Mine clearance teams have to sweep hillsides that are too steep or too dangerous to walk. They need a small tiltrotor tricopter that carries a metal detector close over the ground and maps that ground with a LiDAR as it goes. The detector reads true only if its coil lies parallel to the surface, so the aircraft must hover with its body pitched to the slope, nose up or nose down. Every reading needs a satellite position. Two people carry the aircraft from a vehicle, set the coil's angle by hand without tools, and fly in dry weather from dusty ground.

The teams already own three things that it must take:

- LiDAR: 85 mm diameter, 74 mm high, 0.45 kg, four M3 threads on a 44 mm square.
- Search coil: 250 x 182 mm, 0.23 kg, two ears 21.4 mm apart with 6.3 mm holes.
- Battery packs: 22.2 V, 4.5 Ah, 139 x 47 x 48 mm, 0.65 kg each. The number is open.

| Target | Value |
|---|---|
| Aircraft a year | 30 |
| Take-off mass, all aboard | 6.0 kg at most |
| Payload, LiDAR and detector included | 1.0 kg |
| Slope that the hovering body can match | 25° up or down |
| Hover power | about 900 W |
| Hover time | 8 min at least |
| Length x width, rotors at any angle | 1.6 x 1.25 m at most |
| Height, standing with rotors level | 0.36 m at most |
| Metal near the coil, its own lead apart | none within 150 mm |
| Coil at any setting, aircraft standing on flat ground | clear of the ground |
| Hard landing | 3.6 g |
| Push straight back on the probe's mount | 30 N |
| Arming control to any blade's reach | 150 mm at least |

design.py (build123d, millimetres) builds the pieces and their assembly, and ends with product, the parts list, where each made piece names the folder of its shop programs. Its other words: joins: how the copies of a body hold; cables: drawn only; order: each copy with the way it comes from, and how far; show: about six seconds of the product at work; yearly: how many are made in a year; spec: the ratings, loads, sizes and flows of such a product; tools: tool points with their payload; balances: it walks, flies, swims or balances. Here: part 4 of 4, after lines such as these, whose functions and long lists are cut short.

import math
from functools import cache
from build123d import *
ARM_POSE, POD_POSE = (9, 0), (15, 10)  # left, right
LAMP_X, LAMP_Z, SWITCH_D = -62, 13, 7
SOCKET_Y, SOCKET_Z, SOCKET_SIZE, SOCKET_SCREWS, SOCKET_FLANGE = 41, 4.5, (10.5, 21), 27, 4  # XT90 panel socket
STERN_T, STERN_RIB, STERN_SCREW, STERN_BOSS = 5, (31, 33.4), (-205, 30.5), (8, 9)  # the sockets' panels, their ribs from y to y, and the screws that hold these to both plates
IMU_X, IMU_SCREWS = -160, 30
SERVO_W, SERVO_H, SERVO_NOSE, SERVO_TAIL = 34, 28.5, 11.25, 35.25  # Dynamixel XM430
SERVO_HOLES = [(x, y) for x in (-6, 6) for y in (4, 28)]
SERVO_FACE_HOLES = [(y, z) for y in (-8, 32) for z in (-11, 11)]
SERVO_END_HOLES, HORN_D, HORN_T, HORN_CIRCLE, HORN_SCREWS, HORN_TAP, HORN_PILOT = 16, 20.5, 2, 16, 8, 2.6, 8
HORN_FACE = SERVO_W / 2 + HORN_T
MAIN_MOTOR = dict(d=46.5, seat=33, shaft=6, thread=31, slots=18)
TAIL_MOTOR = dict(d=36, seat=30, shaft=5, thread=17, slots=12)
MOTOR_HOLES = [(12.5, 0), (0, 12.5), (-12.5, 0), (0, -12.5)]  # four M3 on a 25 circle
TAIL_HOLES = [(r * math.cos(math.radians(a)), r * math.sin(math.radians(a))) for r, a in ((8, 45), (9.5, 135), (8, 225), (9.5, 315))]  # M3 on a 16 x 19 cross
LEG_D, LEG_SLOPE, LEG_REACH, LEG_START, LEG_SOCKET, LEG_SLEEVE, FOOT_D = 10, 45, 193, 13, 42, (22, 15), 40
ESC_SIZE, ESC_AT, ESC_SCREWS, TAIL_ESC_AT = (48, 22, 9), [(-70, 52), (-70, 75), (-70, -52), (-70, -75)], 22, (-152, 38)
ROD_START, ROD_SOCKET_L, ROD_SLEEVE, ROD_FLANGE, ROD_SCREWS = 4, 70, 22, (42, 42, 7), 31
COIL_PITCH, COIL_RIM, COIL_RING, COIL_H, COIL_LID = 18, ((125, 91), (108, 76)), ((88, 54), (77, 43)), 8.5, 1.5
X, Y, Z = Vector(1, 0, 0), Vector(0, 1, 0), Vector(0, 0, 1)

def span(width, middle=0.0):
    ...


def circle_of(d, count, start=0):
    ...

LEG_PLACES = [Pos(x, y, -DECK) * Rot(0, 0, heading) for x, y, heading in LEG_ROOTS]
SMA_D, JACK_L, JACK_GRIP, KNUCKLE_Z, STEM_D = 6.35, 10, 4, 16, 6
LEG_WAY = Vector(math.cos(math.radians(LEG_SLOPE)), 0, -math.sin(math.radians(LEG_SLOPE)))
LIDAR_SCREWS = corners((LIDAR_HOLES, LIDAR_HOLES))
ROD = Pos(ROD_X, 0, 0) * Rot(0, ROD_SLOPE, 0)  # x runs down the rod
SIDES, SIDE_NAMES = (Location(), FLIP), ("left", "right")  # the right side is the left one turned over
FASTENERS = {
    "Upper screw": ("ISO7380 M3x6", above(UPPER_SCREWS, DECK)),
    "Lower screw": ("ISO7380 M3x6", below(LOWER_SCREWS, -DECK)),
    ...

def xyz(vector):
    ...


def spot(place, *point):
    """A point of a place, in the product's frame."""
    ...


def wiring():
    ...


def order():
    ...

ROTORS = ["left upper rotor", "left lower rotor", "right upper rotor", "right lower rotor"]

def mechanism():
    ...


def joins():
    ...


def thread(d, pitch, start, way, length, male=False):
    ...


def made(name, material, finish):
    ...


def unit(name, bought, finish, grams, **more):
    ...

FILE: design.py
def pieces():
    black, anodised, sma = "#1c1c1c plastic", "#1a1a1a anodised", (SMA_D, 0.706)
    # Sintered nylon is dyed to its colour
    case_threads = [thread(2.5, 0.45, (x, y, s * SERVO_H / 2), -s * Z, 4.5) for x, y in SERVO_HOLES for s in (1, -1)] + [thread(2.5, 0.45, (0, SERVO_TAIL, s * SERVO_END_HOLES / 2), -Y, 4) for s in (1, -1)]
    case_threads += [thread(2.5, 0.45, (SERVO_W / 2, y, z), -X, 4.5) for y, z in SERVO_FACE_HOLES]
    horn_threads = [thread(2, 0.4, (s * HORN_FACE, y, z), -s * X, HORN_TAP) for y, z in circle_of(HORN_CIRCLE, HORN_SCREWS) for s in (1, -1)]
    table = {}
    for name in ("Nose wall", "Rear wall", "Gear guard", "Controller tray", "Boom clamp", "Tail block", "Sensor rail", "Leg socket", "Pack tray", "Computer case", "Rod socket", "Board carrier", "Rod eye"):
        table |= made(name, "PA12", black)
    for name, finish in (("Cover", "#919293 plastic"), ("Cage", "#9a9ea1 plastic"), ("Pedestal", "#c8642a plastic"), ("Marker bracket", "white plastic")):
        table |= made(name, "PA12", finish)
    for name in ("Lower plate", "Upper plate", "Socket bezel", "Arm tube", "Boom", "Leg"):
        table |= made(name, "aluminium 7075-T6", anodised)
    table |= made("Rod", "phenolic laminate", "#141414 plastic")
    for name in ("Frame post", "Side post", "Short post", "Drive block", "Bearing block", "Bearing tube", "Pinion yoke", "Pod fork", "Pod cheek", "Motor mount", "Propeller spacer",
                 "Rail cap", "Tail plate", "Lug sleeve"):
        table |= made(name, "aluminium 6061-T6", anodised)
    table["Boom cap"] = table["Rail cap"]
    for name in ("Arm spindle", "Arm gear", "Servo pinion"):  # the gears are hard anodised and run greased
        table |= made(name, "aluminium 7075-T6", "aluminium")
    for name in ("Power board", "Servo board", "Interface board"):
        table |= made(name, "FR4", "#141414 plastic")
    table |= made("Foot", "foam", "#d8322c rubber") | made("Friction washer", "rubber", "black rubber")
    for name, model, grams in (("Bearing", "ball bearing 6705-2RS 25 x 32 x 4", (5, 2)), ("Pinion bearing", "ball bearing 6703-2RS 17 x 23 x 4", (2.7, 1.3))):
        table |= unit(name + " outer ring", model, "steel", grams[0]) | unit(name + " inner ring", model, "steel", grams[1])
    for name, model in (("Arm servo", "Dynamixel XM430-W350 servo 12 V, 353.5:1, 12-bit absolute encoder, with idler"), ("Pod servo", "Dynamixel XM430-W210 servo 12 V, 212.6:1, 12-bit absolute encoder, with idler")):
        table |= unit(name, model, black, 76, threads=case_threads) | unit(name + " horn", model, "aluminium", 10, threads=horn_threads)
    for name, model, sizes, holes, pitch, grams in (("Motor", "brushless outrunner motor 4014, 400 rpm/V, 25 V 30 A", MAIN_MOTOR, MOTOR_HOLES, 1, (25, 72, 55)),
                                                    ("Tail motor", "brushless outrunner motor 2812, 900 rpm/V, 25 V 25 A", TAIL_MOTOR, TAIL_HOLES, 0.8, (12, 36, 27))):
        table |= unit(name + " base", model, anodised, grams[0], threads=[thread(3, 0.5, (x, y, 0), Z, 5.5) for x, y in holes]) | unit(name + " stator", model, "copper", grams[1])
        table |= unit(name + " bell", model, anodised, grams[2], threads=[thread(sizes["shaft"], pitch, (0, 0, sizes["seat"] + sizes["thread"]), -Z, sizes["thread"] - 7, True)])
    lidar, radio, aerial_thread = "Ouster OS0-128 LiDAR 24 V 18 W, wide input", "telemetry radio 868 MHz 5 V 4 W with two SMA jacks", [thread(*sma, (0, 0, 0), Z, JACK_GRIP)]
    coil, stem = "concentric search coil 250 x 182, 8 kHz, nulled and potted, with its lead", {"threads": [thread(SWITCH_D, 0.75, (0, 0, -14), Z, 14, True)]}
    for name, bought, finish, grams, more in (
        ("Arm key", "parallel key DIN 6885 A 2 x 2 x 8", "blackened steel", 0.24, {}),
        ("Propeller CW", "propeller 15 x 6, clockwise", "#858683 plastic", 42, {"material": "PA6-GF30"}),
        ("Propeller CCW", "propeller 15 x 6, anticlockwise", "#858683 plastic", 42, {"material": "PA6-GF30"}),
        ("Tail propeller", "reversible propeller 8 x 4.5", black, 10, {"material": "PA6-GF30"}),
        ("LiDAR base", lidar, "aluminium", 200, {"threads": [thread(3, 0.5, (x, y, 0), Z, 7) for x, y in LIDAR_SCREWS]}),
        ("LiDAR window", lidar, "#0c0c0c plastic", 165, {}),
        ("LiDAR cap", lidar, "aluminium", 82, {}),
        ("LiDAR plug", "bayonet plug of the LiDAR's cable", black, 18, {}),
        ("LiDAR interface", "LiDAR interface module 24 V, Ethernet", black, 20, {}),
        ("Satellite receiver", "multi-band RTK GNSS receiver with antenna and compass 5 V 1 W", black, 95, {}),
        ("Radio", radio, "aluminium", 15, {}),
        ("Radio jack", radio, "brass", 2, {"threads": [thread(*sma, (0, 0, JACK_L), -Z, 8, True)]}),
        ("Panel aerial", "panel-mount swivel aerial 5.8 GHz with pigtail", black, 9, {"threads": [thread(STEM_D, 1, (0, 0, -JACK_L), Z, JACK_L, True)]}),
        ("Straight aerial", "stub aerial SMA", black, 5, {"threads": aerial_thread}),
        ("Angled aerial", "right-angle stub aerial SMA", black, 7, {"threads": aerial_thread}),
        ("Marker ball", "reflective marker ball 18 on a self-adhesive base", "white plastic", 3, {}),
        ("Cable tie", "cable tie 3.6 x 140", "white plastic", 1, {"material": "PA6", "flexible": True}),
        ("Pack", "hard-case LiPo battery pack 6S 22.2 V 4500 mAh with 80 A fuse, protection and thermistor", black, 650, {}),
        ("Pack strap", "hook-and-loop strap 16 x 350", "black rubber", 6, {"material": "fabric"}),
        ("Grommet", "rubber grommet 13 x 11", "black rubber", 0.5, {"material": "rubber"}),
        ("Arm grommet", "split rubber grommet 16 x 10", "black rubber", 0.9, {"material": "rubber"}),
        ("Pack socket", "XT90 panel socket 90 A", black, 10, {"threads": [thread(2.5, 0.45, (x, 0, -STERN_T), -Z, SOCKET_FLANGE) for x in span(SOCKET_SCREWS)]}),
        ("Pack plug", "XT90-S anti-spark plug 90 A", black, 8, {}),
        ("Speed controller", "brushless speed controller 25 V 40 A on a metal base", "#7a1f1f paint", 28, {"threads": [thread(2.5, 0.45, (x, 0, 0), Z, 5) for x in span(ESC_SCREWS)]}),
        ("Motor plug", "MR30 three-pole plug 30 A", "#e0b020 plastic", 1.5, {}),
        ("Tail speed controller", "reversible brushless speed controller 25 V 35 A", "#7a1f1f paint", 16, {}),
        ("Servo regulator", "step-down regulator 12 V 10 A", "aluminium", 22, {}),
        ("Flight controller", "flight controller 5 V 2.5 W with IMUs, barometer, two supply inputs and a fail-safe processor", "#d8d8d8 plastic", 35, {}),
        ("Damper", "self-adhesive gel damper 10 x 6, modulus 35 kPa, 0.6 N/mm", "#3a5f8a rubber", 0.5, {"material": "rubber"}),  # a soft gel
        ("Control receiver", "radio control receiver 2.4 GHz 5 V", black, 6, {}),
        ("Data radio", "video and data radio 5.8 GHz 5 V 3 W", "aluminium", 16, {}),
        ("IMU", "cased MEMS inertial unit 5 V", "aluminium", 15, {"threads": [thread(2.5, 0.45, (0, s * IMU_SCREWS / 2, 0), Z, 6) for s in (1, -1)]}),
        ("Arming switch", "push switch 7 mm", black, 4, stem),
        ("Status lamp", "panel lamp 7 mm LED 5 V", "white plastic", 3, stem),
        ("Switch nut", "panel nut M7x0.75, sold with switch and lamp", "steel", 1, {"threads": [thread(SWITCH_D, 0.75, (0, 0, 0), Z, 2)]}),
        ("USB socket", "USB-A panel socket", black, 3, {}),
        ("USB stick", "USB memory stick", "#3a3a3a plastic", 4, {}),
        ("Computer", "x86 single-board computer 12 V 15 W with heat sink, fan and headers for its ports", "#22402c plastic", 115, {}),
        ("Computer plug", "keyed header plug", "white plastic", 0.3, {}),
        ("Detector board", "metal detector board 9 V 8 kHz with digital output", "#1e2a22 plastic", 42, {}),
        ("Coil shell", coil, black, 195, {"material": "ABS"}),
        ("Coil lid", coil, black, 31, {"material": "ABS"}),
    ):
        table |= unit(name, bought, finish, grams, **more)
    table |= {name: {"bought": size} for name, (size, _) in FASTENERS.items()}
    for name, (size, _) in FASTENERS.items():
        if size.startswith("ISO") and " M3x" in size:  # every M3 screw: steel ones would weigh 40 g more
            table[name]["material"] = "titanium Ti-6Al-4V"
    table["Propeller nut"]["finish"] = table["Propeller washer"]["finish"] = "blackened steel"
    table |= unit("Coil bolt", "nylon hexagon bolt M6x40", black, 1.7, material="PA6", threads=[thread(6, 1, (0, 0, 0), -Z, 40, True)])
    table |= unit("Coil nut", "nylon wing nut M6", black, 1, material="PA6", threads=[thread(6, 1, (0, 0, 0), Z, 7.8)])
    return table


def spin(turns, tail):
    return {**{rotor: sense * 360 * turns for rotor, sense in zip(ROTORS, (-1, 1, 1, -1))}, "tail rotor": 360 * tail}


def vector(arms, pods):
    return {**{side + " arm": angle - pose for side, angle, pose in zip(SIDE_NAMES, arms, ARM_POSE)}, **{side + " pod": pods - pose for side, pose in zip(SIDE_NAMES, POD_POSE)}}


product = {
    "name": "Voliro T tiltrotor tricopter with metal detector",
    "yearly": 30,
    "balances": True,
    "pieces": pieces(),
    **mechanism(),
    "joins": joins(),
    "tools": [{"on": "Rod socket-1", "at": xyz(spot(ROD, ROD_SOCKET_L, 0, 0)), "payload_kg": 1.0}],  # the airframe's rating, which LiDAR and detector already take up
    # Rails:
    #   22.2 V (21.6 to 25.2), two packs, charged as a pair, in parallel by XT90-S plugs and 12 AWG, each behind its own 80 A fuse: 42 A in hover, 120 A peak; the power board shares it out.
    #     Four 40 A controllers (14 AWG in, MR30 plugs and 16 AWG phases through the arms) drive the main motors, a reversible 35 A one the tail motor (phases through the boom).
    #     LiDAR (9 to 34 V), 0.9 A, by a 2 A fuse, its interface module and the cable over the cover.
    #   12 V 10 A from the servo regulator, behind a 7 A fuse, to the servo board: there each servo (2.3 A at stall) has a 3 A fuse, a socket and a 21 AWG lead of its own; the encoders are within the servos.
    #   12 V 3 A for the payload, from a converter on the power board behind its own 3 A fuse: computer with its fan, and from its USB the data radio; 0.2 A of it by a 0.5 A fuse to the interface board,
    #     which gives the detector 9 V; the detector drives and reads the coil by its lead.
    #   5 V 3 A for flight alone, from a converter on the power board behind its own 2 A fuse, and 5 V 2 A from the servo board to a second input: flight controller, and from it IMU,
    #     satellite receiver with the compass (far from the heavy leads), radio, control receiver and status lamp.
    # Sockets, all keyed JST, so that a lead fits only its own: on the power board VH 2 for the LiDAR, XH 2 for the computer, PH 2 for the detector and XH 3 for flight; on the servo board
    #   EH 3 for the servos, ZH 2 for their data line and XA 2 for the second 5 V; on the interface board XH 2 for the supply, PH 3 for the computer and XH 3 for the detector.
    # Stop: the arming switch on the stern and the radio's kill channel go to the flight controller's fail-safe processor, which cuts all five throttles even if the main one hangs;
    #   the speed controllers stop without a signal, and pulling the two pack plugs beside the switch isolates all.
    "cables": wiring(),
    "order": order(),
    "show": [
        {"move": {"coil": COIL_PITCH}, "seconds": 0.5},
        {"move": {**spin(2, 3), **vector((0, 0), 0)}, "seconds": 0.7, "steady": True},
        {"move": {**spin(5, 7), **vector((30, 30), 0)}, "seconds": 0.9},
        {"move": {**spin(9, 3), **vector((-30, -30), 0)}, "seconds": 1.2},
        {"move": {**spin(12, 7), **vector((30, -30), 0)}, "seconds": 1.0},
        {"move": {**spin(14, 10), **vector((0, 0), 12)}, "seconds": 0.8},
        {"move": {**spin(16, 13), **vector((0, 0), -12)}, "seconds": 0.7},
        {"move": {**spin(18, 15), **vector((0, 0), 0)}, "seconds": 0.5},
    ],
    "spec": {
        "grams": 6000,
        "size": [1380, None, None], "volts": 22.2, "watts": 900,
        "loads": [{"on": f"Motor mount-{n}", "newtons": 30, "way": [0, 0, 1]} for n in range(1, 5)]  # full thrust
        + [{"on": "Tail block-1", "newtons": 10, "way": [0, 0, 1]}, {"on": "Rod socket-1", "newtons": 30, "way": [-1, 0, 0]}]  # tail thrust, and the airframe's rated push
        + [{"on": f"Leg-{n}", "newtons": 70, "way": [0, 0, 1], "at": xyz(spot(at, *LEG_WAY * LEG_REACH))} for n, at in enumerate(LEG_PLACES, 1)],  # a landing at 3.6 g
    },
}
